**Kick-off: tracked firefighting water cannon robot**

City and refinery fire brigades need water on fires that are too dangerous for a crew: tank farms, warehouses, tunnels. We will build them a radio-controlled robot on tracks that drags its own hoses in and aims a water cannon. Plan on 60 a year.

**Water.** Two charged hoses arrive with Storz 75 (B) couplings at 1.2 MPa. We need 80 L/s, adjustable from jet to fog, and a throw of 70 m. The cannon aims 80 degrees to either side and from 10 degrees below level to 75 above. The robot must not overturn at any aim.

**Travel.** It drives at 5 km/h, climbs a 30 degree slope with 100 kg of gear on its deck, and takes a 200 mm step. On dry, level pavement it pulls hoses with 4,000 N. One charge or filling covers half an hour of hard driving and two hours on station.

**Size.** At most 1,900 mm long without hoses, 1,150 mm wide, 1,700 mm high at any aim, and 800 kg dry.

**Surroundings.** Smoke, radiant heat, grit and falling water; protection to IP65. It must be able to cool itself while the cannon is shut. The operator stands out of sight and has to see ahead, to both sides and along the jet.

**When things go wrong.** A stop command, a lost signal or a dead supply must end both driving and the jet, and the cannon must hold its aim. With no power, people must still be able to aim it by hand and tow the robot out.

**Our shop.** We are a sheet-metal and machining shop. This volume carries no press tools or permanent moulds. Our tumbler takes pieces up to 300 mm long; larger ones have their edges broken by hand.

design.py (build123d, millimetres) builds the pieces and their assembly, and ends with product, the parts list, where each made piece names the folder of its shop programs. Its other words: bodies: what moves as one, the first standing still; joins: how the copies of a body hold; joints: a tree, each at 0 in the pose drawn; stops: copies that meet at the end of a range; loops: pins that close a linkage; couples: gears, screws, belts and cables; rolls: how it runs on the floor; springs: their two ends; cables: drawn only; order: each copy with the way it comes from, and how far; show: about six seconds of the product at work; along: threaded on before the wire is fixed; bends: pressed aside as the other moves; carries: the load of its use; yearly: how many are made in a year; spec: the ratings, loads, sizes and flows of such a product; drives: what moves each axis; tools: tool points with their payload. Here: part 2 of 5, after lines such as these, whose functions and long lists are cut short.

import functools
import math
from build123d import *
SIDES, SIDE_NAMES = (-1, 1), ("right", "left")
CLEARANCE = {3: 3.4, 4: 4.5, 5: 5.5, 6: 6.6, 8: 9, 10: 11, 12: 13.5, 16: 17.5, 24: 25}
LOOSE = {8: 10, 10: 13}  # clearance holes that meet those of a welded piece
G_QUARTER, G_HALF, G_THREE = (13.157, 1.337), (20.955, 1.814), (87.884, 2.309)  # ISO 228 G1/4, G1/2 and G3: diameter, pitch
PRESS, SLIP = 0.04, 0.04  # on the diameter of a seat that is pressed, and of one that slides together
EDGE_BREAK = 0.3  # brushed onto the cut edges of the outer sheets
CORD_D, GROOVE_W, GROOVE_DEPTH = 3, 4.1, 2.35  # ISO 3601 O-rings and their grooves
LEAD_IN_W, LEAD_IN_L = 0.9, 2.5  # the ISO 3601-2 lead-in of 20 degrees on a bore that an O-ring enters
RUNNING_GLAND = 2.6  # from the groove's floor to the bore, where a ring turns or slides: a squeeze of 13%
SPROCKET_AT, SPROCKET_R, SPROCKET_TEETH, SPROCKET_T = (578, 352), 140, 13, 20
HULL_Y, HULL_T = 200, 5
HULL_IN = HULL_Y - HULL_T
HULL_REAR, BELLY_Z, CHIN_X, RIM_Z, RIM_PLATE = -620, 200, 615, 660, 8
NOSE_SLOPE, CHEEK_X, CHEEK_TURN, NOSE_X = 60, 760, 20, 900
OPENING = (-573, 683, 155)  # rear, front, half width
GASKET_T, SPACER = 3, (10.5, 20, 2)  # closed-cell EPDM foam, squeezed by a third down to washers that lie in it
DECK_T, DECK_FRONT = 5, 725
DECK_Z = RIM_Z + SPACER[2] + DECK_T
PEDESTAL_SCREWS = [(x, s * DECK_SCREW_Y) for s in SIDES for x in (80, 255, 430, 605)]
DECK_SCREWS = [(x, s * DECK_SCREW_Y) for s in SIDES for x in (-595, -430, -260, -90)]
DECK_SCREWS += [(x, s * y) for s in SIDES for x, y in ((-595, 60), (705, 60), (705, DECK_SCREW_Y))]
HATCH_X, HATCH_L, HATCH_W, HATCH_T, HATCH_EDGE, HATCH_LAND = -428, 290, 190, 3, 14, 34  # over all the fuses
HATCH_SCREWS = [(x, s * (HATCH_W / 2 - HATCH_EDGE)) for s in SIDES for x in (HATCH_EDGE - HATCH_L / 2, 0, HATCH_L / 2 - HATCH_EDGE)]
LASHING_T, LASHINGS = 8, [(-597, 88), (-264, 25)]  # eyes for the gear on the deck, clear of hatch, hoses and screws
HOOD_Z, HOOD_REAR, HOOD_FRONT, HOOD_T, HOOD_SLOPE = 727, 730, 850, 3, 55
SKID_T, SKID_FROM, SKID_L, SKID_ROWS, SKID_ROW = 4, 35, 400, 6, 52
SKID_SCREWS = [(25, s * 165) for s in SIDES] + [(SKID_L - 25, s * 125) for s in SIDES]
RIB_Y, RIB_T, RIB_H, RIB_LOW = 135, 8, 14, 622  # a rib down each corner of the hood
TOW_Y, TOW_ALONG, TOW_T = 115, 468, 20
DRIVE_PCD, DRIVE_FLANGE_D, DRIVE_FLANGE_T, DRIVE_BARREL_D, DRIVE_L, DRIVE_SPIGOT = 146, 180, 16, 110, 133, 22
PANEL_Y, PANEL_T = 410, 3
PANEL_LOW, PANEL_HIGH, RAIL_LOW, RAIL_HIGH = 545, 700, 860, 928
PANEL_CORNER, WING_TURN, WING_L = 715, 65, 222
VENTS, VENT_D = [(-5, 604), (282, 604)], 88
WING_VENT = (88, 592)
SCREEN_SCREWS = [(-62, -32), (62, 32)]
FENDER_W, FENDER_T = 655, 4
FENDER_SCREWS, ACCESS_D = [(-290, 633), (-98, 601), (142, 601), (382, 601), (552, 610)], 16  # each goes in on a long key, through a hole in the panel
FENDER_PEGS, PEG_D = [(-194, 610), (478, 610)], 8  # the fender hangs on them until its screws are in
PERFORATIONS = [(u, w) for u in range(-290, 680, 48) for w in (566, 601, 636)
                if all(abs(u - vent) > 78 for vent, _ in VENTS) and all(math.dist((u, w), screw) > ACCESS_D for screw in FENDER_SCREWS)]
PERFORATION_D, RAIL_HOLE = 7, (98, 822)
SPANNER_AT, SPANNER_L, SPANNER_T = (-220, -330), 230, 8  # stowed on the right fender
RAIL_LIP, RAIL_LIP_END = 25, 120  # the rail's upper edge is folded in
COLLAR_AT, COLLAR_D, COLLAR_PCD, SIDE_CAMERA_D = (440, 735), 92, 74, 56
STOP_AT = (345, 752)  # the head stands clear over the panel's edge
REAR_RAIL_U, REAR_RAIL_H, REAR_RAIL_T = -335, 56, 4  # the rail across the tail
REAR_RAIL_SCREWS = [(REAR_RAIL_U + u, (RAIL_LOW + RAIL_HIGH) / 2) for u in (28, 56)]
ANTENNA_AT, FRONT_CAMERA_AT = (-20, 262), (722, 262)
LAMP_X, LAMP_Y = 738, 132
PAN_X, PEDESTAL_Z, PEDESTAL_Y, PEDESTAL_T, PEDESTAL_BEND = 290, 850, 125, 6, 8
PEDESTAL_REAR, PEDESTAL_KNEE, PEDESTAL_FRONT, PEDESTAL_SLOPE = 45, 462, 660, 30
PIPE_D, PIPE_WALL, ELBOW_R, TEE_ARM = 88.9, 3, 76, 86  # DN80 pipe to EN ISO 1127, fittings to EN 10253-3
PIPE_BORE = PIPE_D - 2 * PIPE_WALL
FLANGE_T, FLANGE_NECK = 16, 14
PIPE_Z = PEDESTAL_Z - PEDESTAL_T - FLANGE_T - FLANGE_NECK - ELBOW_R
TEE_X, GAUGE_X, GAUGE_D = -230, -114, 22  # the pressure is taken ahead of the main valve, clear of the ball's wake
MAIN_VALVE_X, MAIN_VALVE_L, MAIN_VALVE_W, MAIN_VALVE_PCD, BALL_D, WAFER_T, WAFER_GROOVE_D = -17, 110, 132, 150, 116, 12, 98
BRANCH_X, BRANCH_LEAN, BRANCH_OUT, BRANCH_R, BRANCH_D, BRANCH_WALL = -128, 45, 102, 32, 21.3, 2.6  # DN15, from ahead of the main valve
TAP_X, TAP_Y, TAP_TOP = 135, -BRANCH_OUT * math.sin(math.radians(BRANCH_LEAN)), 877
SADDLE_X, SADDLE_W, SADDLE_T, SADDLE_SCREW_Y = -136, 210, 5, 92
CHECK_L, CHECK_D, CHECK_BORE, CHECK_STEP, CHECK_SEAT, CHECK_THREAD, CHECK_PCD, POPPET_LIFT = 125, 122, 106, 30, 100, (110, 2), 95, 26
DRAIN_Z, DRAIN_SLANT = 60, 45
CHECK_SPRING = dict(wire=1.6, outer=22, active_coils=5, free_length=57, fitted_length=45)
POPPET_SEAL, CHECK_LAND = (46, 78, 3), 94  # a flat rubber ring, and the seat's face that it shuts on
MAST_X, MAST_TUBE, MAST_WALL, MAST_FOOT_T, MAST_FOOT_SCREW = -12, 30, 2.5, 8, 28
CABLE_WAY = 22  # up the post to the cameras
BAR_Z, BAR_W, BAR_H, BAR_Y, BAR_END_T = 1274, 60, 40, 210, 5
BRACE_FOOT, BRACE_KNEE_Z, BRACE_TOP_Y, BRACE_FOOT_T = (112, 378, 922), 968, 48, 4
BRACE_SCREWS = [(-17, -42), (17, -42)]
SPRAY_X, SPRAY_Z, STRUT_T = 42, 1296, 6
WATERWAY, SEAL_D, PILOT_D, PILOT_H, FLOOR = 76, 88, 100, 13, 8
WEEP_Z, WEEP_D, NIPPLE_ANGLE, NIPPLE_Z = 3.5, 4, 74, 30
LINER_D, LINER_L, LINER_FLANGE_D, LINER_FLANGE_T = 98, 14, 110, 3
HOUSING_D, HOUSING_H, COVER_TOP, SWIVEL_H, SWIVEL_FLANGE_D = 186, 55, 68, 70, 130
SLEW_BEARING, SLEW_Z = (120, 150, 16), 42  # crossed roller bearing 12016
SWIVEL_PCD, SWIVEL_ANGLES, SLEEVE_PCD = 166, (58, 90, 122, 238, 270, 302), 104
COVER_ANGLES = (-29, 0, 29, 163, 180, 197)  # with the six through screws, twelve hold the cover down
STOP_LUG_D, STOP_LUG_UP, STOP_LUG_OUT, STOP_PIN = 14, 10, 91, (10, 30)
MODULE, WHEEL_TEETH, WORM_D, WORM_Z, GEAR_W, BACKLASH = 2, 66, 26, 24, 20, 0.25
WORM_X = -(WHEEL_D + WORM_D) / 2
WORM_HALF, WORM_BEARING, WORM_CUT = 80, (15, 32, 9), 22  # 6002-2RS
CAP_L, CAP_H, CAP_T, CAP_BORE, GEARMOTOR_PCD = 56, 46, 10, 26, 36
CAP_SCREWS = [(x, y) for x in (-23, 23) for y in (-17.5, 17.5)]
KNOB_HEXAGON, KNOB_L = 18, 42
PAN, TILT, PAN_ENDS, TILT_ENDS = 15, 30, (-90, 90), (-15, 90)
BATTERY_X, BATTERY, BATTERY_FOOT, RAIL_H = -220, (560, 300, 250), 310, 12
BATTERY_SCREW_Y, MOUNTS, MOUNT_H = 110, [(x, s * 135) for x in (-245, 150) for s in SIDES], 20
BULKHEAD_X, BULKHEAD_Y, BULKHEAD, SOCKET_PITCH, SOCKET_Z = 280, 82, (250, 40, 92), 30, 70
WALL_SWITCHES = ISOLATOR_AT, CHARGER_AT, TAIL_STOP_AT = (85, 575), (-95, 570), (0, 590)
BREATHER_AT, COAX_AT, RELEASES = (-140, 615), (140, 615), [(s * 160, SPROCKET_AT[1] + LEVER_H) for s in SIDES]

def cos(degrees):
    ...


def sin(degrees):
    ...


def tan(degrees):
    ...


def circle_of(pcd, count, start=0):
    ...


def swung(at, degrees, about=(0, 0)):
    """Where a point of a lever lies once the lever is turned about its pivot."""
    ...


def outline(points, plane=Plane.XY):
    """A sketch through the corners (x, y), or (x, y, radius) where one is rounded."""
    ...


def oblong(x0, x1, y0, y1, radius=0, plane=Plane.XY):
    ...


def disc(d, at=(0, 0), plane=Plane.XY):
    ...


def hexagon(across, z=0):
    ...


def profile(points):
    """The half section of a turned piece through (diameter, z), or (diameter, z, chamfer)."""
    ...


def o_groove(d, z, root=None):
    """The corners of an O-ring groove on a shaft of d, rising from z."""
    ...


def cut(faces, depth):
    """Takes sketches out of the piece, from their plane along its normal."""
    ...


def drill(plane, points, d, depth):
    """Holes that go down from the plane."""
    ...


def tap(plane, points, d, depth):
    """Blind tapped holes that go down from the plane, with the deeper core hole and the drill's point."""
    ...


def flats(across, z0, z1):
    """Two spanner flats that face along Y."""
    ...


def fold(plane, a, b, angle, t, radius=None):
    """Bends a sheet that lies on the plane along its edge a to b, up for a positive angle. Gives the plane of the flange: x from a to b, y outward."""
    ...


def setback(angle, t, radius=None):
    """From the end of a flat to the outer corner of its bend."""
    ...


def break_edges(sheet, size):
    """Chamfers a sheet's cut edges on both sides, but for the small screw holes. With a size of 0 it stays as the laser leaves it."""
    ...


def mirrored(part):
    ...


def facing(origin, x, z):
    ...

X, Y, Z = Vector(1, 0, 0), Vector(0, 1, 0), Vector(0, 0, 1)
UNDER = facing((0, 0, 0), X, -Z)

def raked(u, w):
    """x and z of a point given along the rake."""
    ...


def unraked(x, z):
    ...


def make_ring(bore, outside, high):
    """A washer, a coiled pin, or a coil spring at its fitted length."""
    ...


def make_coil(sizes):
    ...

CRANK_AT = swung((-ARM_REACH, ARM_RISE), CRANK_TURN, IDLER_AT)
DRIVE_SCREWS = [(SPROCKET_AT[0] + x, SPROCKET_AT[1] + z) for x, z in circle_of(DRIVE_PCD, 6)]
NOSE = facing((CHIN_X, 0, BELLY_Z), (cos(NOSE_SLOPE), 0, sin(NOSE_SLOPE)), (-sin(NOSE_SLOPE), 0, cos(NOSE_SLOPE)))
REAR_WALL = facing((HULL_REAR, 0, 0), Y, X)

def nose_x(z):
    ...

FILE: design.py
def hull_width(x):
    """Half the width inside the hull, which narrows between the cheeks."""
    return HULL_IN - max(0, x - CHEEK_X + HULL_T * tan(CHEEK_TURN / 2)) * tan(CHEEK_TURN)


def make_hull_side_right(edge=EDGE_BREAK):
    """The outer face stands on y = 0. The plate laps the bottom by a weld's width."""
    face, back, lap = Plane.XZ.offset(-HULL_T), setback(CHEEK_TURN, HULL_T), 6
    crease, chine = CHEEK_X - back, lambda x: BELLY_Z + (x - CHIN_X - lap) * tan(NOSE_SLOPE)
    with BuildPart() as side:
        extrude(outline([(HULL_REAR - lap, BELLY_Z - lap, 10), (CHIN_X + lap / 2, BELLY_Z - lap, 10), (crease, chine(crease)), (crease, RIM_Z),
                         (HULL_REAR - lap, RIM_Z)], face), HULL_T)
        cheek = fold(face, (crease, RIM_Z), (crease, chine(crease)), -CHEEK_TURN, HULL_T)
        run = lambda x: (x - CHEEK_X) / cos(CHEEK_TURN) - back
        extrude(outline([(0, 0), (RIM_Z - chine(crease), 0), (45, run(nose_x(RIM_Z - 45) + lap + 6)), (22, run(NOSE_X), 5), (0, run(NOSE_X))], cheek), HULL_T)
        drill(Plane.XZ, [SPROCKET_AT], DRIVE_BARREL_D + 3, HULL_T)
        drill(Plane.XZ, DRIVE_SCREWS, LOOSE[10], HULL_T)
        drill(Plane.XZ, [raked(*p) for p in FENDER_SCREWS], CLEARANCE[8], HULL_T)
        drill(Plane.XZ, [raked(*p) for p in FENDER_PEGS], PEG_D + 0.1, HULL_T)
        drill(Plane.XZ, [CRANK_AT], 27, HULL_T)
        break_edges(side.part, edge)
    return side.part


def make_hull_side_left(edge=EDGE_BREAK):
    return mirrored(make_hull_side_right(edge))


def make_hull_bottom():
    """Floor, rear wall and nose plate in one sheet."""
    floor, top = Plane.XY.offset(BELLY_Z), RIM_Z - RIM_PLATE
    rear, chin = HULL_REAR + setback(90, HULL_T), setback(NOSE_SLOPE, HULL_T)
    with BuildPart() as bottom:
        extrude(oblong(rear, CHIN_X - chin, -HULL_IN, HULL_IN, plane=floor), HULL_T)
        wall = fold(floor, (rear, -HULL_IN), (rear, HULL_IN), 90, HULL_T)
        extrude(oblong(0, 2 * HULL_IN, 0, top - BELLY_Z - setback(90, HULL_T), plane=wall), HULL_T)
        fold(floor, (CHIN_X - chin, HULL_IN), (CHIN_X - chin, -HULL_IN), NOSE_SLOPE, HULL_T)
        crease, end = (CHEEK_X - CHIN_X - 4) / cos(NOSE_SLOPE), (top - BELLY_Z - HULL_T * cos(NOSE_SLOPE)) / sin(NOSE_SLOPE)
        half = [(chin, HULL_IN), (crease, HULL_IN), (end, hull_width(CHIN_X + end * cos(NOSE_SLOPE)) - 0.1)]
        extrude(outline(half + [(x, -y) for x, y in half[::-1]], NOSE), HULL_T)
        drill(NOSE.offset(HULL_T), [(SKID_FROM + x, y) for x, y in SKID_SCREWS], CLEARANCE[8], HULL_T)
        drill(REAR_WALL.offset(HULL_T), WALL_SWITCHES, 32.5, HULL_T)
        drill(REAR_WALL.offset(HULL_T), [*RELEASES, COAX_AT], 16.5, HULL_T)
        drill(REAR_WALL.offset(HULL_T), [BREATHER_AT], 12.5, HULL_T)
    return bottom.part


def make_hull_rim(edge=EDGE_BREAK):
    rear, front, wide = OPENING
    half = [(HULL_REAR, HULL_IN), (CHEEK_X - 3, HULL_IN), (NOSE_X - 8, hull_width(NOSE_X - 8) - 0.1)]
    with BuildPart() as rim:
        extrude(outline(half + [(x, -y) for x, y in half[::-1]]), RIM_PLATE)
        cut([oblong(rear, front, -wide, wide, 15)], RIM_PLATE)
        drill(Plane.XY.offset(RIM_PLATE), DECK_SCREWS + PEDESTAL_SCREWS, CLEARANCE[10], RIM_PLATE)
        break_edges(rim.part, edge)
    return rim.part


def make_floor_rail():
    with BuildPart() as rail:
        extrude(oblong(-25, 25, -160, 160), RAIL_H)
        drill(Plane.XY.offset(RAIL_H), [(0, s * BATTERY_SCREW_Y) for s in SIDES], 10, RAIL_H)
    return rail.part


def make_nose_hood(edge=EDGE_BREAK):
    """A faceted bumper on the front of the rim: top, front slope and two flanks."""
    top, flank = Plane.XY.offset(HOOD_Z - HOOD_T), 65
    wide = lambda x: HULL_IN - 32 - (x - CHEEK_X) * tan(CHEEK_TURN)
    leg = lambda angle: (HOOD_Z - RIM_Z - HOOD_T * cos(angle)) / sin(angle) - setback(angle, HOOD_T)
    start, tip = CHEEK_X - 8, HOOD_FRONT - 6
    half = [(HOOD_REAR, wide(start) - 2), (start - 2 * tan(CHEEK_TURN), wide(start) - 2), (start, wide(start)), (tip, wide(tip)),
            (tip - 6 * tan(CHEEK_TURN), wide(tip) - 6, 2), (HOOD_FRONT, wide(tip) - 6)]
    with BuildPart() as hood:
        extrude(outline(half + [(x, -y, *r) for x, y, *r in half[::-1]], top), HOOD_T)
        span = 2 * half[-1][1]
        front = fold(top, half[-1], (HOOD_FRONT, -half[-1][1]), -HOOD_SLOPE, HOOD_T)
        extrude(outline([(0, 0), (span, 0), (span, 2, 5), (span + 16, leg(HOOD_SLOPE)), (-16, leg(HOOD_SLOPE)), (0, 2, 5)], front), HOOD_T)
        long = math.dist(half[2], half[3])
        left = fold(top, half[2], half[3], -flank, HOOD_T)
        extrude(outline([(0, 0), (long, 0), (long, 2, 5), (long + 40, leg(flank)), (0, leg(flank))], left), HOOD_T)
        right = fold(top, (tip, -wide(tip)), (start, -wide(start)), -flank, HOOD_T)
        extrude(outline([(0, 0), (long, 0), (long, leg(flank)), (-40, leg(flank)), (0, 2, 5)], right), HOOD_T)
        drill(Plane.XY.offset(HOOD_Z), [(LAMP_X + LAMP_FOOT[0], s * LAMP_Y + y) for s in SIDES for y in (-s * LAMP_FOOT[1], -s * LAMP_FOOT[2])], CLEARANCE[6],
              HOOD_T)
        break_edges(hood.part, edge)
    return hood.part


LAMP_FOOT = (14, 0, 50)  # its screws: ahead of the lens, and inward from its middle


def make_hood_rib():
    """It lies flat here, with y for the height: its back is welded to the hood's slope, its lower end guards the rim."""
    crest = HOOD_FRONT + setback(HOOD_SLOPE, HOOD_T)
    slope, proud = lambda z: crest + (HOOD_Z - z) / tan(HOOD_SLOPE), RIB_H / sin(HOOD_SLOPE)
    with BuildPart() as rib:
        extrude(outline([(crest, HOOD_Z), (slope(RIM_Z), RIM_Z), (slope(RIM_Z), RIB_LOW, 4), (slope(RIM_Z) + proud, RIB_LOW, 8),
                         (slope(RIM_Z) + proud, RIM_Z, 20), (crest + proud, HOOD_Z, 8)]), RIB_T)
    return rib.part


def make_skid_plate(edge=EDGE_BREAK):
    half = [(0, 185, 10), (255, 185, 20), (SKID_L, 150, 10)]
    with BuildPart() as skid:
        with BuildSketch():
            add(outline(half + [(x, -y, r) for x, y, r in half[::-1]]))
            with Locations((70 + SKID_ROW * (SKID_ROWS - 1) / 2, 0)):
                with GridLocations(SKID_ROW, 92, SKID_ROWS, 3):
                    SlotOverall(68, 18, rotation=90, mode=Mode.SUBTRACT)
        extrude(amount=SKID_T)
        drill(Plane.XY.offset(SKID_T), SKID_SCREWS, CLEARANCE[8], SKID_T)
        break_edges(skid.part, edge)
    return skid.part


def make_tow_eye():
    """Its foot lies along x."""
    with BuildPart() as eye:
        extrude(outline([(-30, 0), (30, 0), (30, 18), (6, 76, 22), (-52, 76, 26), (-52, 40, 20), (-30, 16)]), TOW_T)
        drill(Plane.XY.offset(TOW_T), [(-20, 46)], 26, TOW_T)
    return eye.part


def make_deck_gasket():
    rear, front, wide = OPENING
    with BuildPart() as gasket:
        extrude(oblong(HULL_REAR, DECK_FRONT, -HULL_IN, HULL_IN, 6), GASKET_T)
        cut([oblong(rear, front, -wide, wide, 15)], GASKET_T)
        drill(Plane.XY.offset(GASKET_T), DECK_SCREWS + PEDESTAL_SCREWS, SPACER[1] + 0.5, GASKET_T)
    return gasket.part


HATCH_WAY = (HATCH_LAND - HATCH_L / 2, HATCH_L / 2 - HATCH_LAND, HATCH_LAND - HATCH_W / 2, HATCH_W / 2 - HATCH_LAND, 10)
HATCH_HOLES = [(HATCH_X + x, y) for x, y in HATCH_SCREWS]
BULKHEAD_SCREWS = [(s * (BULKHEAD[0] / 2 + 10), 0) for s in SIDES]
BULKHEAD_HOLES = [(BULKHEAD_X + x, s * BULKHEAD_Y) for s in SIDES for x, _ in BULKHEAD_SCREWS]
SADDLE_SCREWS = [(SADDLE_X + 34, s * SADDLE_SCREW_Y) for s in SIDES]


def make_deck(edge=EDGE_BREAK):
    top = Plane.XY.offset(DECK_T)
    with BuildPart() as deck:
        extrude(oblong(HULL_REAR, DECK_FRONT, -HULL_IN - 2, HULL_IN + 2, 6), DECK_T)
        cut([Pos(HATCH_X, 0) * oblong(*HATCH_WAY)], DECK_T)
        drill(top, DECK_SCREWS + PEDESTAL_SCREWS + HATCH_HOLES, CLEARANCE[10], DECK_T)
        drill(top, BULKHEAD_HOLES, CLEARANCE[6], DECK_T)
        drill(top, SADDLE_SCREWS, CLEARANCE[8], DECK_T)
        drill(top, [(BULKHEAD_X, s * BULKHEAD_Y) for s in SIDES], 27, DECK_T)
        break_edges(deck.part, edge)
    return deck.part


def make_lashing_eye():
    """It lies flat here, with y for the height."""
    with BuildPart() as eye:
        extrude(outline([(-15, 0), (15, 0), (15, 36, 14), (-15, 36, 14)]), LASHING_T)
        drill(Plane.XY.offset(LASHING_T), [(0, 22)], 16, LASHING_T)
    return eye.part


def hatch_plate(thick, open_):
    with BuildPart() as plate:
        extrude(oblong(-HATCH_L / 2, HATCH_L / 2, -HATCH_W / 2, HATCH_W / 2, 10), thick)
        drill(Plane.XY.offset(thick), HATCH_SCREWS, SPACER[1] + 0.5 if open_ else CLEARANCE[10], thick)
        if open_:
            cut([oblong(*HATCH_WAY)], thick)
    return plate.part


def make_hatch():
    return hatch_plate(HATCH_T, False)


def make_hatch_gasket():
    return hatch_plate(GASKET_T, True)


# ---------------------------------------------------------------- fenders and rails
def slanted_slot(x, y, long, high, plane):
    return outline([(x, y + high, 3), (x + long, y + high, 3), (x + long + high, y, 3), (x + high, y, 3)], plane)


WING_BACK = setback(WING_TURN, PANEL_T)
WING = facing((PANEL_CORNER, 0, 0), (cos(WING_TURN), sin(WING_TURN), 0), (sin(WING_TURN), -cos(WING_TURN), 0))  # outside of the right panel's front wing
STOP_SCREWS = [(-20, -8), (20, -8)]
BRACE_HOLES = [unraked(BRACE_FOOT[0] + x, BRACE_FOOT[2] + z) for x, z in BRACE_SCREWS]


def make_side_panel_right(edge=EDGE_BREAK):
    """The outer face stands on y = 0: fender side, raised rail, and the wing that turns in to the nose."""
    face, corner, top, tail = Plane.XZ.offset(-PANEL_T), PANEL_CORNER - WING_BACK, RAIL_HIGH - setback(90, PANEL_T), -348
    relief = [(RAIL_LIP_END + 4, RAIL_HIGH), (RAIL_LIP_END + 4, top - 3), (RAIL_LIP_END, top - 3), (RAIL_LIP_END, top)]
    with BuildPart() as panel:
        extrude(outline([(-360, PANEL_LOW, 8), (corner, PANEL_LOW), (corner, PANEL_HIGH), (455, PANEL_HIGH), (170, RAIL_HIGH, 15), *relief, (tail, top),
                         (tail, top - 3, 20), (-340, RAIL_LOW, 10),
                         (32, RAIL_LOW, 70), (32, PANEL_HIGH, 20), (-468, PANEL_HIGH, 4), (-468, PANEL_HIGH - 20, 10)], face), PANEL_T)
        extrude(disc(COLLAR_D, COLLAR_AT, face), PANEL_T)
        lip, wide = fold(face, (tail, top), (RAIL_LIP_END, top), -90, PANEL_T), RAIL_LIP - setback(90, PANEL_T)
        extrude(outline([(0, 0), (RAIL_LIP_END - tail, 0), (RAIL_LIP_END - tail, wide, 6), (0, wide, 6)], lip), PANEL_T)
        wing = fold(face, (corner, PANEL_HIGH), (corner, PANEL_LOW), -WING_TURN, PANEL_T)
        extrude(oblong(0, PANEL_HIGH - PANEL_LOW, 0, WING_L - WING_BACK, plane=wing), PANEL_T)
        slots = [(u, 668, 52, 18) for u in (505, 610)] + [(u, 690, 52, 32) for u in (178, 278)] + [(u, 882, 60, 24) for u in (-250, -150, -50)]
        cut([slanted_slot(*s, Plane.XZ) for s in slots] + [outline([(194, 848, 4), (194, 786, 4), (274, 786, 4)], Plane.XZ)], -PANEL_T)
        drill(Plane.XZ, VENTS, VENT_D, PANEL_T)
        drill(Plane.XZ, PERFORATIONS, PERFORATION_D, PANEL_T)
        drill(Plane.XZ, [*FENDER_SCREWS, RAIL_HOLE], ACCESS_D, PANEL_T)
        drill(Plane.XZ, [COLLAR_AT], SIDE_CAMERA_D + 1, PANEL_T)
        drill(Plane.XZ, [(COLLAR_AT[0] + u, COLLAR_AT[1] + w) for u, w in circle_of(COLLAR_PCD, 3, 0)], CLEARANCE[5], PANEL_T)
        drill(Plane.XZ, [(u + a, w + b) for u, w in VENTS for a, b in SCREEN_SCREWS] + [(STOP_AT[0] + u, STOP_AT[1] + w) for u, w in STOP_SCREWS], CLEARANCE[5],
              PANEL_T)
        drill(Plane.XZ, REAR_RAIL_SCREWS + BRACE_HOLES, CLEARANCE[8], PANEL_T)
        s, w = WING_VENT
        cut([oblong(s - 45, s + 45, w - 30, w + 30, 29, WING), slanted_slot(45, 664, 72, 20, WING)], -PANEL_T)
        drill(WING, [(s + a, w + b) for a, b in SCREEN_SCREWS], CLEARANCE[5], PANEL_T)
        break_edges(panel.part, edge)
    return panel.part


def make_side_panel_left(edge=EDGE_BREAK):
    return mirrored(make_side_panel_right(edge))


SCREEN_T = 2.5


def make_vent_screen():
    with BuildPart() as screen:
        with BuildSketch():
            RectangleRounded(142, 92, 6)
            with GridLocations(0, 11, 1, 7):
                SlotOverall(76, 3, mode=Mode.SUBTRACT)
        extrude(amount=SCREEN_T)
        drill(Plane.XY.offset(SCREEN_T), SCREEN_SCREWS, CLEARANCE[5], SCREEN_T)
    return screen.part


FOOT_SCREWS = [(0, -38), (0, 38)]


def fender(side, edge):
    """A deck over the track, with a flange down the hull's side and one down its tail."""
    deck, back = Plane.XY.offset(FENDER_W - FENDER_T), setback(90, FENDER_T)
    inner, outer, tail = HULL_Y + back, PANEL_Y - PANEL_T, -425
    wing = lambda y: PANEL_CORNER - PANEL_T / sin(WING_TURN) + (PANEL_Y - y) / tan(WING_TURN) - 0.1
    ordered = lambda a, b: [(u, side * y) for u, y in (a, b)][::side]
    with BuildPart() as plate:
        extrude(outline([(u, side * y, *r) for u, y, *r in [(tail, inner + 6), (tail + 36, inner + 6), (tail + 36, inner), (740, inner),
                                                            (740, inner + 6), (wing(inner) - 8, inner + 6),
                                                            (wing(inner + 18), inner + 18), (wing(outer), outer, 4), (tail, outer)]], deck), FENDER_T)
        flange = fold(deck, *ordered((740, inner), (tail + 36, inner)), -90, FENDER_T)
        extrude(outline([(0, 0), (704 - tail, 0), (704 - tail, 80, 8), (0, 80, 8)], flange), FENDER_T)
        skirt = fold(deck, *ordered((tail, inner + 6), (tail, outer)), -90, FENDER_T)
        extrude(oblong(0, outer - inner - 6, 0, 24, plane=skirt), FENDER_T)
        inside, top = Plane.XZ.offset(-side * (HULL_Y + FENDER_T / 2) + FENDER_T / 2), Plane.XY.offset(FENDER_W)
        drill(inside, FENDER_SCREWS, LOOSE[8], FENDER_T)
        drill(inside, FENDER_PEGS, PEG_D + 1, FENDER_T)
        if side < 0:
            drill(top, [SPANNER_AT], CLEARANCE[6], FENDER_T)
        else:
            drill(top, [ANTENNA_AT], 16.5, FENDER_T)
            drill(top, [(FRONT_CAMERA_AT[0] + u, FRONT_CAMERA_AT[1] + y) for u, y in FOOT_SCREWS], CLEARANCE[6], FENDER_T)
        break_edges(plate.part, edge)
    return plate.part


def make_fender_right(edge=EDGE_BREAK):
    return fender(-1, edge)


def make_fender_left(edge=EDGE_BREAK):
    return fender(1, edge)


def make_pin(d, long):
    with BuildPart() as pin:
        revolve(profile([(0, 0), (d, 0, 1), (d, long, 1), (0, long)]), Axis.Z)
    return pin.part


def make_spanner():
    """A ratchet ring spanner for the monitor's knobs; its hanging hole is at the origin."""
    with BuildPart() as spanner:
        extrude([oblong(-12, SPANNER_L - 30, -10, 10, 9), disc(35, (SPANNER_L - 30, 0))], SPANNER_T)
        cut([disc(7), Pos(SPANNER_L - 30, 0) * hexagon(KNOB_HEXAGON + 0.2)], SPANNER_T)
    return spanner.part


def make_wing_screw():
    """DIN 316 M6 x 20."""
    wings = [(3, 1), (16.5, 9, 4), (16.5, 17, 4), (8, 17, 4), (3, 7)]
    with BuildPart() as screw:
        revolve(profile([(0, -20), (6, -20, 0.6), (6, 0), (13, 0), (11, 8), (0, 8)]), Axis.Z)
        extrude([outline([(s * x, *rest) for x, *rest in wings], Plane.XZ) for s in SIDES], 1.5, both=True)
    return screw.part


def make_rear_rail(edge=EDGE_BREAK):
    """Its back stands on x = 0, its lower edge on z = 0."""
    web, half, high = Plane.YZ, PANEL_Y - PANEL_T - setback(90, REAR_RAIL_T), REAR_RAIL_H
    with BuildPart() as rail:
        extrude(oblong(-half, half, 0, high, plane=web), REAR_RAIL_T)
        cut([slanted_slot(y - 50, high / 2 - 13, 74, 26, web) for y in range(-300, 301, 120)], REAR_RAIL_T)
        for a, b in (((half, high), (half, 0)), ((-half, 0), (-half, high))):
            extrude(outline([(0, 0), (high, 0), (high, 64, 6), (0, 64, 6)], fold(web, a, b, 90, REAR_RAIL_T)), REAR_RAIL_T)
        drill(Plane.XZ.offset(PANEL_Y), [(u - REAR_RAIL_U, high / 2) for u, _ in REAR_RAIL_SCREWS], LOOSE[8], 2 * PANEL_Y)
        break_edges(rail.part, edge)
    return rail.part


COLLAR_L = 44


def make_camera_collar():
    """A grooved guard that holds a side camera."""
    bore = SIDE_CAMERA_D + 0.1
    with BuildPart() as collar:
        revolve(profile([(bore, 0, 0.5), (COLLAR_D, 0, 0.5), (COLLAR_D, 16), (72, 16), (72, 32), (COLLAR_D, 32), (COLLAR_D, COLLAR_L, 3), (50, COLLAR_L, 1),
                         (50, COLLAR_L - 4), (bore, COLLAR_L - 4)]), Axis.Z)
        tap(UNDER, circle_of(COLLAR_PCD, 3), 5, 11)
        drill(Plane.YZ.offset(COLLAR_D / 2), [(0, 24)], 6, COLLAR_D / 2)
    return collar.part


# ---------------------------------------------------------------- pedestal and mast
SWIVEL_SCREWS = [(SWIVEL_PCD / 2 * cos(a), SWIVEL_PCD / 2 * sin(a)) for a in SWIVEL_ANGLES]
MAST_SCREWS = [(x * MAST_FOOT_SCREW, y * MAST_FOOT_SCREW) for x in SIDES for y in SIDES]


def make_pedestal(edge=EDGE_BREAK):
    """A hat section over the main pipe, with windows in its sides, a sloping front, and a tongue behind for the mast."""
    t, r = PEDESTAL_T, PEDESTAL_BEND
    top, back = Plane.XY.offset(PEDESTAL_Z - t), setback(90, t, r)
    half, deep, long = PEDESTAL_Y - back, PEDESTAL_Z - DECK_Z - 2 * back, PEDESTAL_FRONT - PEDESTAL_REAR
    knee, drop = PEDESTAL_KNEE - PEDESTAL_REAR, lambda x: (x - PEDESTAL_KNEE) * tan(PEDESTAL_SLOPE) - back
    with BuildPart() as pedestal:
        rim = [(MAST_X - 48, 48, 10), (PEDESTAL_REAR - 14, half - 8), (PEDESTAL_REAR, half - 8), (PEDESTAL_REAR, half), (PEDESTAL_KNEE - 8, half),
               (PEDESTAL_KNEE - 8, half - 8), (PEDESTAL_KNEE, half - 8)]
        extrude(outline(rim + [(x, -y, *r) for x, y, *r in rim[::-1]], top), t)
        front = fold(top, (PEDESTAL_KNEE, half - 8), (PEDESTAL_KNEE, 8 - half), -PEDESTAL_SLOPE, t, r)
        extrude(outline([(0, 0), (2 * half - 16, 0), (2 * half - 16, 215, 10), (0, 215, 10)], front), t)
        for s in SIDES:
            flank = fold(top, *[(x, s * half) for x in (PEDESTAL_REAR, PEDESTAL_KNEE - 8)][::s], -90, t, r)
            along = lambda x: x if s > 0 else knee - 8 - x
            extrude(outline([(along(x), y) for x, y in [(0, 0), (knee - 8, 0), (knee - 8, 3), (knee + 30, 3), (long, drop(PEDESTAL_FRONT)), (long, deep),
                                                        (0, deep)]], flank), t)
            foot = fold(flank, *[(x, deep) for x in sorted((along(0), along(long)))], 90, t, r)
            wide = HULL_IN - PEDESTAL_Y + t - back
            extrude(outline([(0, 0), (long, 0), (long, wide, 8), (0, wide, 8)], foot), t)
        side = Plane.XZ.offset(PEDESTAL_Y)
        cut([oblong(140, 418, 712, 806, 10, side), outline([(492, 712, 5), (492, 790, 5), (627, 712, 5)], side)], -2 * PEDESTAL_Y)
        roof = Plane.XY.offset(PEDESTAL_Z)
        drill(roof, [(PAN_X, 0)], PILOT_D + 1, t)
        drill(roof, [(PAN_X + x, y) for x, y in SWIVEL_SCREWS], CLEARANCE[8], t)
        drill(roof, [(TAP_X, TAP_Y)], 26, t)
        drill(roof, [(MAST_X, 0)], CABLE_WAY, t)
        drill(roof, [(MAST_X + x, y) for x, y in MAST_SCREWS], CLEARANCE[8], t)
        drill(Plane.XY.offset(DECK_Z + t), PEDESTAL_SCREWS, CLEARANCE[10], t)
        break_edges(pedestal.part, edge)
    return pedestal.part


def box_tube(wide, high, wall, length, start=0, end=0):
    """A length of hollow section along Z; its ends are mitred across X."""
    with BuildPart() as tube:
        with BuildSketch(Plane.XY.offset(-wide)):
            RectangleRounded(wide, high, 2 * wall)
            RectangleRounded(wide - 2 * wall, high - 2 * wall, wall, mode=Mode.SUBTRACT)
        extrude(amount=length + 2 * wide)
        split(bisect_by=Plane((0, 0, 0), z_dir=(-sin(start), 0, cos(start))))
        split(bisect_by=Plane((0, 0, length), z_dir=(sin(end), 0, -cos(end))))
    return tube.part


POST_L = BAR_Z - PEDESTAL_Z - MAST_FOOT_T
BRACE_RUN = math.dist(BRACE_FOOT[:2], (MAST_X, BRACE_TOP_Y))
BRACE_L = math.hypot(BRACE_RUN, BAR_Z - BRACE_KNEE_Z)
BRACE_LEAN = math.degrees(math.atan2(BRACE_RUN, BAR_Z - BRACE_KNEE_Z))
STUB_L = BRACE_KNEE_Z - BRACE_FOOT[2]


def brace_heading(side):
    return math.degrees(math.atan2(side * (BRACE_TOP_Y - BRACE_FOOT[1]), MAST_X - BRACE_FOOT[0]))


def brace_place(side):
    return Pos(BRACE_FOOT[0], side * BRACE_FOOT[1], BRACE_KNEE_Z) * Rot(0, 0, brace_heading(side)) * Rot(0, BRACE_LEAN, 0)


def make_mast_post():
    return box_tube(MAST_TUBE, MAST_TUBE, MAST_WALL, POST_L)


def make_mast_bar():
    with BuildPart() as bar:
        add(box_tube(BAR_W, BAR_H, MAST_WALL, 2 * BAR_Y))
        drill(Plane.XZ.offset(BAR_H / 2), [(0, BAR_Y)], CABLE_WAY, MAST_WALL)
    return bar.part


def make_mast_brace():
    return box_tube(MAST_TUBE, MAST_TUBE, MAST_WALL, BRACE_L, BRACE_LEAN / 2, BRACE_LEAN)


def make_brace_stub():
    return box_tube(MAST_TUBE, MAST_TUBE, MAST_WALL, STUB_L, 0, -BRACE_LEAN / 2)


def make_mast_foot():
    half = MAST_FOOT_SCREW + 13
    with BuildPart() as foot:
        extrude(oblong(-half, half, -half, half, 8), MAST_FOOT_T)
        drill(Plane.XY.offset(MAST_FOOT_T), MAST_SCREWS, CLEARANCE[8], MAST_FOOT_T)
        drill(Plane.XY.offset(MAST_FOOT_T), [(0, 0)], CABLE_WAY, MAST_FOOT_T)
    return foot.part


def make_brace_foot():
    """An angle: the stub stands on its top at z = 0, its back lies against the rail on y = 0."""
    t = BRACE_FOOT_T
    top, back = Plane.XY.offset(-t), setback(90, t)
    with BuildPart() as foot:
        extrude(outline([(-32, back), (32, back), (32, 58, 8), (-32, 58, 8)], top), t)
        extrude(outline([(0, 0), (64, 0), (64, 50, 8), (0, 50, 8)], fold(top, (32, back), (-32, back), -90, t)), t)
        drill(Plane.XZ, BRACE_SCREWS, LOOSE[8], t)
        drill(Plane.XY, [(0, PANEL_Y - PANEL_T - BRACE_FOOT[1])], 8.5, t)  # vent and drain
    return foot.part


def make_mast_strut():
    """It lies flat here, with x outward and y up: from the bar's front down to the brace's back."""
    back = Plane(brace_place(1) * Pos(-MAST_TUBE / 2, 0, 0) * Rot(0, -90, 0))
    height = lambda y: max(back.origin.Z - ((x - back.origin.X) * back.z_dir.X + (y - back.origin.Y) * back.z_dir.Y) / back.z_dir.Z
                           for x in (MAST_X + BAR_W / 2, MAST_X + BAR_W / 2 + STRUT_T))
    with BuildPart() as strut:
        extrude(outline([(118, height(118)), (139, height(139)), (BAR_Y - 2, BAR_Z + 2, 4), (BAR_Y - 2, BAR_Z + 28, 4), (BAR_Y - 18, BAR_Z + 28, 4)]), STRUT_T)
    return strut.part


BAR_END_SCREWS = [(0, -38), (0, 38)]


def make_bar_end():
    with BuildPart() as plate:
        extrude(oblong(-BAR_W / 2 - 5, BAR_W / 2 + 5, -50, 50, 8), BAR_END_T)
        drill(Plane.XY.offset(BAR_END_T), BAR_END_SCREWS, CLEARANCE[6], BAR_END_T)
        drill(Plane.XY.offset(BAR_END_T), [(0, 0)], CABLE_WAY, BAR_END_T)
    return plate.part


def make_spray_tab():
    root = MAST_X + BAR_W / 2 - SPRAY_X
    with BuildPart() as tab:
        extrude(outline([(root, -24), (22, -24, 20), (22, 24, 20), (root, 24)]), STRUT_T)
        drill(Plane.XY.offset(STRUT_T), [(0, 0)], 21.5, STRUT_T)
    return tab.part


def make_spray_head():
    """A swirl nozzle with a G1/2 shank; the hose's union nut draws it onto its tab."""
    d = G_HALF[0]
    with BuildPart() as head:
        revolve(profile([(10, -22), (d, -22, 1.3), (d, -4), (18, -4), (18, 0), (32, 0, 0.5), (32, 18, 2), (16, 18), (4, 18 - 6 / tan(60)), (4, 8),
                         (10, 8 - 3 / tan(70))]), Axis.Z)
        flats(27, 4, 18)
    return head.part


# ---------------------------------------------------------------- pipework
def seal_bore():
    """The stainless bore that a swivel's two seals turn in, from its lead-in down; between them a groove gathers what the first lets by."""
    return [(SEAL_D + 2 * LEAD_IN_W, PILOT_H), (SEAL_D, PILOT_H - LEAD_IN_L), (SEAL_D, WEEP_Z + 2.5), (SEAL_D + 2, WEEP_Z + 1.5),
            (SEAL_D + 2, WEEP_Z - 1.5), (SEAL_D, WEEP_Z - 2.5), (SEAL_D, NOSE_Z - 1)]


def weep(lift=0):
    return facing((HOUSING_D / 2, 0, WEEP_Z + lift), Y, X)


def make_monitor_flange():
    """Its face lies under the pedestal; the boss rises through it, pilots the swivel and takes its seals."""
    end = -FLANGE_T - FLANGE_NECK
    with BuildPart() as flange:
        revolve(profile([(PIPE_BORE, end), (PIPE_D, end), (PIPE_D, -FLANGE_T, 2), (HOUSING_D, -FLANGE_T, 1), (HOUSING_D, 0, 0.5), (PILOT_D - 0.05, 0),
                         (PILOT_D - 0.05, PEDESTAL_T + PILOT_H, 0.8), *[(d, z + PEDESTAL_T) for d, z in [*seal_bore(), (PIPE_BORE, NOSE_Z - 1)]]]), Axis.Z)
        drill(Plane.XY, SWIVEL_SCREWS, CLEARANCE[8], FLANGE_T)
        drill(weep(PEDESTAL_T), [(0, 0)], WEEP_D - 1, HOUSING_D / 2)
    return flange.part


def pipe_section(plane):
    return plane * Face(Wire.make_circle(PIPE_D / 2), [Wire.make_circle(PIPE_BORE / 2)])


def make_pipe_elbow():
    """Its legs meet at the origin, and open toward +X and +Y."""
    with BuildPart() as elbow:
        revolve(pipe_section(Plane.YZ.offset(ELBOW_R)), Axis((ELBOW_R, ELBOW_R, 0), -Z), 90)
    return elbow.part


def make_pipe_tee():
    """A twin elbow: the two feeds are swept round and meet side by side."""
    lead = TEE_ARM - ELBOW_R

    def bend(d):
        turn = Solid.revolve(disc(d, plane=Plane.YZ.offset(ELBOW_R)), 90, Axis((ELBOW_R, ELBOW_R, 0), -Z))
        return turn.fuse(Solid.make_cylinder(d / 2, lead, Plane.YZ.offset(ELBOW_R)), Solid.make_cylinder(d / 2, lead, facing((0, ELBOW_R, 0), X, Y)))

    with BuildPart() as tee:
        add(bend(PIPE_D))
        add(bend(PIPE_BORE), mode=Mode.SUBTRACT)
        split(bisect_by=Plane.XZ, keep=Keep.BOTTOM)
        mirror(about=Plane.XZ)
    return tee.part


WAFER_ENDS = [MAIN_VALVE_X + s * (MAIN_VALVE_L / 2 + WAFER_T) for s in SIDES]
INLET_PIPE_X, PIPE_START = TEE_X + TEE_ARM, WAFER_ENDS[1]
INLET_PIPE_L, PIPE_L = WAFER_ENDS[0] - INLET_PIPE_X, PAN_X - ELBOW_R - PIPE_START
BRANCH_WAY = Vector(0, -sin(BRANCH_LEAN), cos(BRANCH_LEAN))
SOCKET_FOOT, GAUGE_L, GAUGE_H = PIPE_BORE / 2 - 3, 18, 48  # the sockets stand so far from the pipe's axis
WAFER_SCREWS = circle_of(MAIN_VALVE_PCD, 4, 45)


def make_inlet_pipe():
    with BuildPart() as pipe:
        extrude(pipe_section(Plane.YZ), INLET_PIPE_L)
        drill(facing(X * (BRANCH_X - INLET_PIPE_X) + BRANCH_WAY * PIPE_D / 2, X, BRANCH_WAY), [(0, 0)], BRANCH_D + 0.2, PIPE_D / 2)
        drill(Plane.XY.offset(PIPE_D / 2), [(GAUGE_X - INLET_PIPE_X, 0)], GAUGE_D + 0.2, PIPE_D / 2)
    return pipe.part


def make_main_pipe():
    with BuildPart() as pipe:
        extrude(pipe_section(Plane.YZ), PIPE_L)
    return pipe.part


def wafer_section(plane=Plane.XY):
    return oblong(-MAIN_VALVE_W / 2, MAIN_VALVE_W / 2, -MAIN_VALVE_W / 2, MAIN_VALVE_W / 2, 14, plane)


def make_valve_flange():
    with BuildPart() as flange:
        extrude(wafer_section(), WAFER_T)
        drill(Plane.XY.offset(WAFER_T), [(0, 0)], WATERWAY + 4, WAFER_T)
        drill(Plane.XY.offset(WAFER_T), WAFER_SCREWS, CLEARANCE[10], WAFER_T)
    return flange.part


# The main valve keeps the recoil within what the robot stands. It opens only while the stop loop is closed and the controller calls for water; a stop,
# a lost signal or a dead supply shuts it, while the worms hold the aim. The controller works out the flow from the pressure sensor ahead of the valve, the
# ball's angle and the valve's curve. By this and the board's inclinometer it gives
#   the full jet, 3.6 kN at most, only above 35 degrees, or above 15 degrees within 30 degrees of straight ahead;
#   elsewhere 2 kN at most, 5 bar and 60 L/s; it does not lower or swing the jet until sensor and ball show this;
#   on a lean of more than 5 degrees, and while the tracks turn, 0.7 kN at most, 35 L/s, at any aim; past 30 degrees nothing.
ACTUATOR_BOX = (-60, 60, -46, 52, 86, 206)  # along the pipe, up, and out to the left


def make_main_valve():
    """A wafer ball valve along X, with an O-ring groove in each face; its quarter-turn actuator stands out to the left."""
    half, (*box, near, far) = MAIN_VALVE_L / 2, ACTUATOR_BOX
    with BuildPart() as valve:
        extrude(wafer_section(Plane.YZ), half, both=True)
        extrude(disc(60, plane=Plane.XZ), -near)
        extrude(oblong(*box, 12, Plane.XZ.offset(-near)), near - far)
        Sphere(BALL_D / 2 + 0.05, mode=Mode.SUBTRACT)
        cut([disc(20.1, plane=Plane.XZ)], -near - 20.1)
        drill(Plane.YZ.offset(half), [(0, 0)], WATERWAY, 2 * half)
        drill(Plane.YZ.offset(half), WAFER_SCREWS, CLEARANCE[10], 2 * half)
        add([facing((s * half, 0, 0), Y, -s * X) * make_ring(WAFER_GROOVE_D - GROOVE_W, WAFER_GROOVE_D + GROOVE_W, GROOVE_DEPTH) for s in SIDES],
            mode=Mode.SUBTRACT)
    return valve.part


def make_valve_ball():
    """Open; its stem runs along Z."""
    with BuildPart() as ball:
        Sphere(BALL_D / 2)
        extrude(disc(20), ACTUATOR_BOX[4] + 20)
        drill(Plane.YZ.offset(BALL_D), [(0, 0)], WATERWAY, 2 * BALL_D)
    return ball.part


BRANCH = [BRANCH_WAY * SOCKET_FOOT, BRANCH_WAY * BRANCH_OUT, BRANCH_WAY * BRANCH_OUT + X * (TAP_X - BRANCH_X),
          Vector(TAP_X - BRANCH_X, TAP_Y, TAP_TOP - PIPE_Z)]
TAP_END, TAP_THREAD = Plane(BRANCH[-1]), 14


def make_cooling_tap():
    """It passes by the main valve, so that the spray runs while the jet is shut off; its end is threaded G1/2."""
    with BuildPart() as tap_pipe:
        with BuildLine() as way:
            FilletPolyline(*BRANCH, radius=BRANCH_R)
        sweep(facing(BRANCH[0], X, BRANCH_WAY) * Face(Wire.make_circle(BRANCH_D / 2), [Wire.make_circle(BRANCH_D / 2 - BRANCH_WALL)]), way.wire())
        add(TAP_END.offset(-TAP_THREAD) * make_ring(G_HALF[0], 2 * BRANCH_D, TAP_THREAD), mode=Mode.SUBTRACT)
    return tap_pipe.part


def make_gauge_socket():
    with BuildPart() as socket:
        revolve(profile([(G_QUARTER[0], 0), (GAUGE_D, 0, 0.5), (GAUGE_D, GAUGE_L, 0.5), (G_QUARTER[0], GAUGE_L)]), Axis.Z)
    return socket.part


def make_pressure_sensor():
    """By it the controller knows the jet's recoil, and sets the main valve."""
    with BuildPart() as sensor:
        revolve(profile([(0, -12), (G_QUARTER[0], -12, 1), (G_QUARTER[0], 0), (22, 0), (22, GAUGE_H, 2), (0, GAUGE_H)]), Axis.Z)
        extrude(hexagon(24), 10)
    return sensor.part

def make_pipe_saddle():
    """Its foot lies on z = 0 and points forward; the web is welded under the pipe."""
    t, r, centre = SADDLE_T, 6.5, PIPE_Z - DECK_Z
    back, half = setback(90, t, r), SADDLE_W / 2
    with BuildPart() as saddle:
        extrude(outline([(back, -half), (50, -half, 8), (50, half, 8), (back, half)]), t)
        extrude(outline([(0, 0), (SADDLE_W, 0), (SADDLE_W, 14, 5), (half + 60, centre - back - 8, 5), (half - 60, centre - back - 8, 5), (0, 14, 5)],
                        fold(Plane.XY, (back, -half), (back, half), 90, t, r)), t)
        drill(Plane.YZ.offset(t), [(0, centre)], PIPE_D + 0.2, t)
        drill(Plane.XY.offset(t), [(x - SADDLE_X, y) for x, y in SADDLE_SCREWS], CLEARANCE[8], t)
    return saddle.part


DRAIN, CHECK_WALL = Plane.YZ.offset(CHECK_D / 2).shift_origin((CHECK_D / 2, 0, DRAIN_Z)), (CHECK_D - CHECK_BORE) / 2


def make_check_housing():
    """From the weld at z = 0 back toward the hose; the drain is tapped on its +X side."""
    d, _ = CHECK_THREAD
    with BuildPart() as housing:
        revolve(profile([(PIPE_BORE, 0), (PIPE_D, 0), (PIPE_D, 12), (CHECK_D, 22), (CHECK_D, CHECK_L, 1), (d, CHECK_L), (d, CHECK_L - 14),
                         (d + 1, CHECK_L - 14), (d + 1, CHECK_L - 17.5), (CHECK_BORE, CHECK_L - 20),
                         (CHECK_BORE, CHECK_STEP), (PIPE_BORE, CHECK_STEP)]), Axis.Z)
        tap(Plane.XY.offset(CHECK_STEP), circle_of(CHECK_PCD, 3), 5, 10)
        drill(DRAIN, [(0, 0)], G_QUARTER[0], 2 * CHECK_WALL)
    return housing.part


def make_drain_cock():
    """Shut; it lets out the water that the check valves hold back."""
    with BuildPart() as cock:
        revolve(profile([(0, -CHECK_WALL), (G_QUARTER[0], -CHECK_WALL, 1), (G_QUARTER[0], 0), (10, 24), (10, 34, 1), (6, 34), (6, 20), (0, 20)]), Axis.Z)
        extrude(hexagon(17), 20)
        extrude(oblong(-3, 3, 6, 18, 2, Plane.XZ), 18)
    return cock.part


def make_check_seat():
    """Screwed into the housing; the poppet shuts on the raised land at its inner end, the coupling goes on its outer one."""
    d, g, nose = CHECK_THREAD[0], G_THREE[0], CHECK_BORE - 0.1
    with BuildPart() as seat:
        revolve(profile([(70, CHECK_LAND - 0.3, 0.5), (76, CHECK_LAND - 0.3), (82, CHECK_SEAT - 3), (nose, CHECK_SEAT - 3, 1), *o_groove(nose, CHECK_SEAT),
                         (nose, CHECK_L - 14), (d, CHECK_L - 14, 1.3), (d, CHECK_L - 4), (d - 3.5, CHECK_L - 4), (d - 3.5, CHECK_L),
                         (CHECK_D, CHECK_L, 0.5), (CHECK_D, CHECK_L + 14, 1), (g - 4, CHECK_L + 14), (g - 4, CHECK_L + 19), (g, CHECK_L + 19),
                         (g, CHECK_L + 38, 1.6), (70, CHECK_L + 38, 1)]), Axis.Z)
        flats(115, CHECK_L, CHECK_L + 14)
    return seat.part


def spider(outside, bore, hub, hole, spoke, thick):
    """A ring with three spokes and a hub."""
    with BuildPart() as plate:
        with BuildSketch() as web:
            Circle(outside / 2)
            Circle(bore / 2, mode=Mode.SUBTRACT)
            Circle(hub / 2)
            add([Rot(0, 0, a) * oblong(0, bore / 2 + 1, -spoke / 2, spoke / 2) for a in (0, 120, 240)])
            fillet([v for v in web.vertices() if abs(v.Y) > 1 and Vector(v).length < bore / 2 + 0.1], 3)
        extrude(amount=thick)
        drill(Plane.XY.offset(thick), [(0, 0)], hole, thick)
    return plate.part


GUIDE_T = 8
POPPET_BACK = CHECK_STEP + GUIDE_T + CHECK_SPRING["fitted_length"]


def make_check_guide():
    with BuildPart() as guide:
        add(spider(CHECK_BORE - 0.6, PIPE_BORE, 26, 12, 6, GUIDE_T))
        drill(Plane.XY.offset(GUIDE_T), circle_of(CHECK_PCD, 3), CLEARANCE[5], GUIDE_T)
    return guide.part


def make_check_poppet():
    """A disc on a stem. The flat seal lies on the disc, buttoned 9 mm deep under a head that the stream meets first."""
    (bore, outside, thick), stop = POPPET_SEAL, CHECK_STEP + GUIDE_T + POPPET_LIFT
    face = CHECK_LAND - thick
    with BuildPart() as poppet:
        revolve(profile([(0, CHECK_STEP - 10), (11.9, CHECK_STEP - 10, 1), (11.9, stop), (18, stop), (18, POPPET_BACK), (40, POPPET_BACK), (outside, face - 4),
                         (outside, face), (bore, face), (bore, CHECK_LAND), (64, CHECK_LAND), (64, CHECK_LAND + 2), (24, CHECK_LAND + 12),
                         (0, CHECK_LAND + 12)]), Axis.Z)
    return poppet.part


def make_poppet_seal():
    return make_ring(*POPPET_SEAL)


def make_check_spring():
    return make_coil(CHECK_SPRING)


def make_hose_coupling():
    """DIN 14308 Storz B with a G3 socket; the two claws stand on its face."""
    with BuildPart() as coupling:
        revolve(profile([(G_THREE[0], 0), (102, 0, 1), (102, 24), (126, 30), (126, 56, 2), (104, 56), (104, 44), (89, 44), (89, 56), (65, 56), (65, 24),
                         (G_THREE[0], 24)]), Axis.Z)
        extrude([Rot(0, 0, a) * oblong(52.5, 60, -14, 14, 2, Plane.XY.offset(56)) for a in (90, 270)], 16)
        extrude([Rot(0, 0, a) * oblong(49, 60, -4, 4, 2, Plane.XY.offset(4)) for a in range(0, 360, 60)], 26)
    return coupling.part


VALVE_Z, VALVE_H = TAP_TOP - TAP_THREAD, 48


def make_cooling_valve():
    d = G_HALF[0]
    with BuildPart() as valve:
        extrude(hexagon(32), VALVE_H - 18)
        extrude(oblong(0, 44, -15, 15, 4), VALVE_H - 18)
        revolve(profile([(0, 20), (d, 20), (d, VALVE_H, 1.3), (0, VALVE_H)]), Axis.Z)
        extrude(oblong(-7, 7, 8, 22, 3, Plane.YZ.offset(44)), 42)  # core
        extrude(disc(22, (0, 15), Plane.YZ.offset(86)), 6)
        revolve(profile([(0, 0), (d, 0), (d, 16), (12, 16), (12, VALVE_H), (0, VALVE_H)]), Axis.Z, mode=Mode.SUBTRACT)
    return valve.part


def make_valve_coil():
    with BuildPart() as coil:
        extrude(oblong(-17, 17, -2, 32, 8, Plane.YZ.offset(44)), 42)
        cut([oblong(-7, 7, 8, 22, 3, Plane.YZ.offset(44))], 42)
    return coil.part


HOSE_Z = VALVE_Z + VALVE_H - 14
HOSE_END = (SPRAY_X - TAP_X, -TAP_Y, SPRAY_Z - STRUT_T - HOSE_Z)


def make_cooling_hose():
    """A G1/2 union nut at each end; between them it keeps close to the mast's post, clear of the riser."""
    d, (x, y, z), post = G_HALF[0], HOSE_END, MAST_X + 34 - TAP_X
    with BuildPart() as hose:
        way = Wire([Edge.make_bezier((0, 0, 22), (0, 0, 100), (post, y, 110), (post, y, 225)),
                    Edge.make_bezier((post, y, 225), (post, y, 290), (x, y, z - 75), (x, y, z - 24))])
        sweep(Plane.XY.offset(22) * Face(Wire.make_circle(9.5), [Wire.make_circle(6)]), way)
        extrude([hexagon(27), Pos(x, y) * hexagon(27, z - 24)], 22)
        extrude(Pos(x, y) * hexagon(27, z - 2), 2)
        cut([disc(d), disc(d, (x, y), Plane.XY.offset(z - 17))], 17)
        cut([disc(12), disc(12, (x, y), Plane.XY.offset(z - 24))], 22)
    return hose.part


# ---------------------------------------------------------------- swivel
WORM_ENDS = [facing((WORM_X, s * WORM_HALF, WORM_Z), X, s * Y) for s in SIDES]
GEAR_ROOM_D = MODULE * (WHEEL_TEETH + 2) + 4
NOSE_D, NOSE_Z, SPIGOT_L = SEAL_D - 0.15, -7, 10
SLEW_TOP = SLEW_Z + SLEW_BEARING[2]
RUNNING_ROOT = SEAL_D - 2 * RUNNING_GLAND
COVER_SCREWS, COVER_TAP = [swung((SWIVEL_PCD / 2, 0), a) for a in COVER_ANGLES], 19
NIPPLE = facing((*swung((HOUSING_D / 2, 0), NIPPLE_ANGLE), NIPPLE_Z), Z, (cos(NIPPLE_ANGLE), sin(NIPPLE_ANGLE), 0))
HOUSING_WALL = (HOUSING_D - GEAR_ROOM_D) / 2
# the lug of a casting meets a pin in the cover at each end of its range; it points to 270 degrees when the jet is straight ahead or level
STOP_GAP = math.degrees(math.asin((STOP_LUG_D + STOP_PIN[0]) / SWIVEL_PCD))
STOP_PINS = [[swung((SWIVEL_PCD / 2, 0), 270 + end + s * STOP_GAP) for s, end in zip(SIDES, ends)] for ends in (PAN_ENDS, TILT_ENDS)]
PIN_HOLES = list(dict.fromkeys(STOP_PINS[0] + STOP_PINS[1]))


def housing_section():
    back = WORM_X - CAP_L / 2 - 4
    with BuildSketch() as section:
        Circle(HOUSING_D / 2)
        add(outline([(-40, -WORM_HALF), (back, -WORM_HALF, 3), (back, WORM_HALF, 3), (-40, WORM_HALF)]))
        fillet([v for v in section.vertices() if abs(v.Y) > WORM_HALF - 1 and v.X > WORM_X], 10.5)
    return section.face()


def make_swivel_housing():
    """A drum for the worm wheel and the bearing, with the worm's barrel across its back; it is packed with grease.
    What passes the first water seal runs out of the weep hole, in plain sight, and never presses on the second."""
    with BuildPart() as housing:
        extrude(housing_section(), HOUSING_H)
        top = Plane.XY.offset(HOUSING_H)
        drill(top, [(0, 0)], SLEW_BEARING[1] + SLIP, HOUSING_H - SLEW_Z)
        drill(top, [(0, 0)], GEAR_ROOM_D, HOUSING_H - FLOOR)
        drill(top, [(0, 0)], PILOT_D, HOUSING_H)
        drill(top, SWIVEL_SCREWS, CLEARANCE[8], HOUSING_H)
        tap(top, COVER_SCREWS, 6, COVER_TAP)
        drill(weep(), [(0, 0)], WEEP_D, HOUSING_D / 2)
        drill(NIPPLE, [(0, 0)], 6, HOUSING_WALL + 1)
        drill(WORM_ENDS[1], [(0, 0)], WORM_BEARING[1] - 1, 2 * WORM_HALF)
        for end in WORM_ENDS:
            drill(end, [(0, 0)], WORM_BEARING[1] - PRESS / 4, WORM_BEARING[2] + 1)
            tap(end, CAP_SCREWS, 4, 12)
    return housing.part


def make_swivel_cover():
    """It centres on the bearing's outer ring and clamps it; flange sealant fills the gap that this leaves over the housing."""
    seat, foot = SLEW_BEARING[1] + SLIP, HOUSING_H + 0.15
    with BuildPart() as cover:
        revolve(profile([(seat, foot, 0.5), (HOUSING_D, foot, 0.5), (HOUSING_D, COVER_TOP, 2), (SWIVEL_FLANGE_D + 0.2, COVER_TOP, 0.5),
                         (SWIVEL_FLANGE_D + 0.2, SLEW_TOP + 1, 0.8),
                         (GEAR_ROOM_D, SLEW_TOP + 1), (GEAR_ROOM_D, SLEW_TOP), (seat, SLEW_TOP)]), Axis.Z)
        drill(Plane.XY.offset(COVER_TOP), SWIVEL_SCREWS, 8, COVER_TOP)
        drill(Plane.XY.offset(COVER_TOP), COVER_SCREWS, CLEARANCE[6], COVER_TOP)
        drill(Plane.XY.offset(COVER_TOP), PIN_HOLES, STOP_PIN[0], COVER_TOP)
    return cover.part


def make_grease_nipple():
    """DIN 71412 A."""
    with BuildPart() as nipple:
        revolve(profile([(0, -5.5), (6, -5.5, 0.6), (6, 3), (4.9, 4.4), (4.9, 5.8), (6.5, 6.8), (6.5, 7.9), (3.2, 10.5), (0, 10.5)]), Axis.Z)
        extrude(hexagon(7), 3)
    return nipple.part


LINER_GROOVE = 2.5 - LINER_L


def make_swivel_liner():
    """Pressed into the riser, with its flange under the tilt housing: it pilots that housing, and the seals turn in it, not in the casting."""
    seat, pilot = LINER_D + PRESS, PILOT_D - 0.05
    with BuildPart() as liner:
        revolve(profile([(WATERWAY, -LINER_L), (seat, -LINER_L, 0.8), *o_groove(seat, LINER_GROOVE), (seat, -LINER_FLANGE_T),
                         (LINER_FLANGE_D - 0.3, -LINER_FLANGE_T, 0.3), (LINER_FLANGE_D - 0.3, 0, 0.3), (pilot, 0), (pilot, WEEP_Z - 2),
                         (pilot - 3, WEEP_Z - 2), (pilot - 3, WEEP_Z + 2), (pilot, WEEP_Z + 2),
                         (pilot, PILOT_H, 0.8), *seal_bore(), (WATERWAY, NOSE_Z - 1)]), Axis.Z)
        drill(weep(), [(0, 0)], WEEP_D - 1, HOUSING_D / 2)
    return liner.part


SLEEVE_SCREWS = circle_of(SLEEVE_PCD, 6, 30)
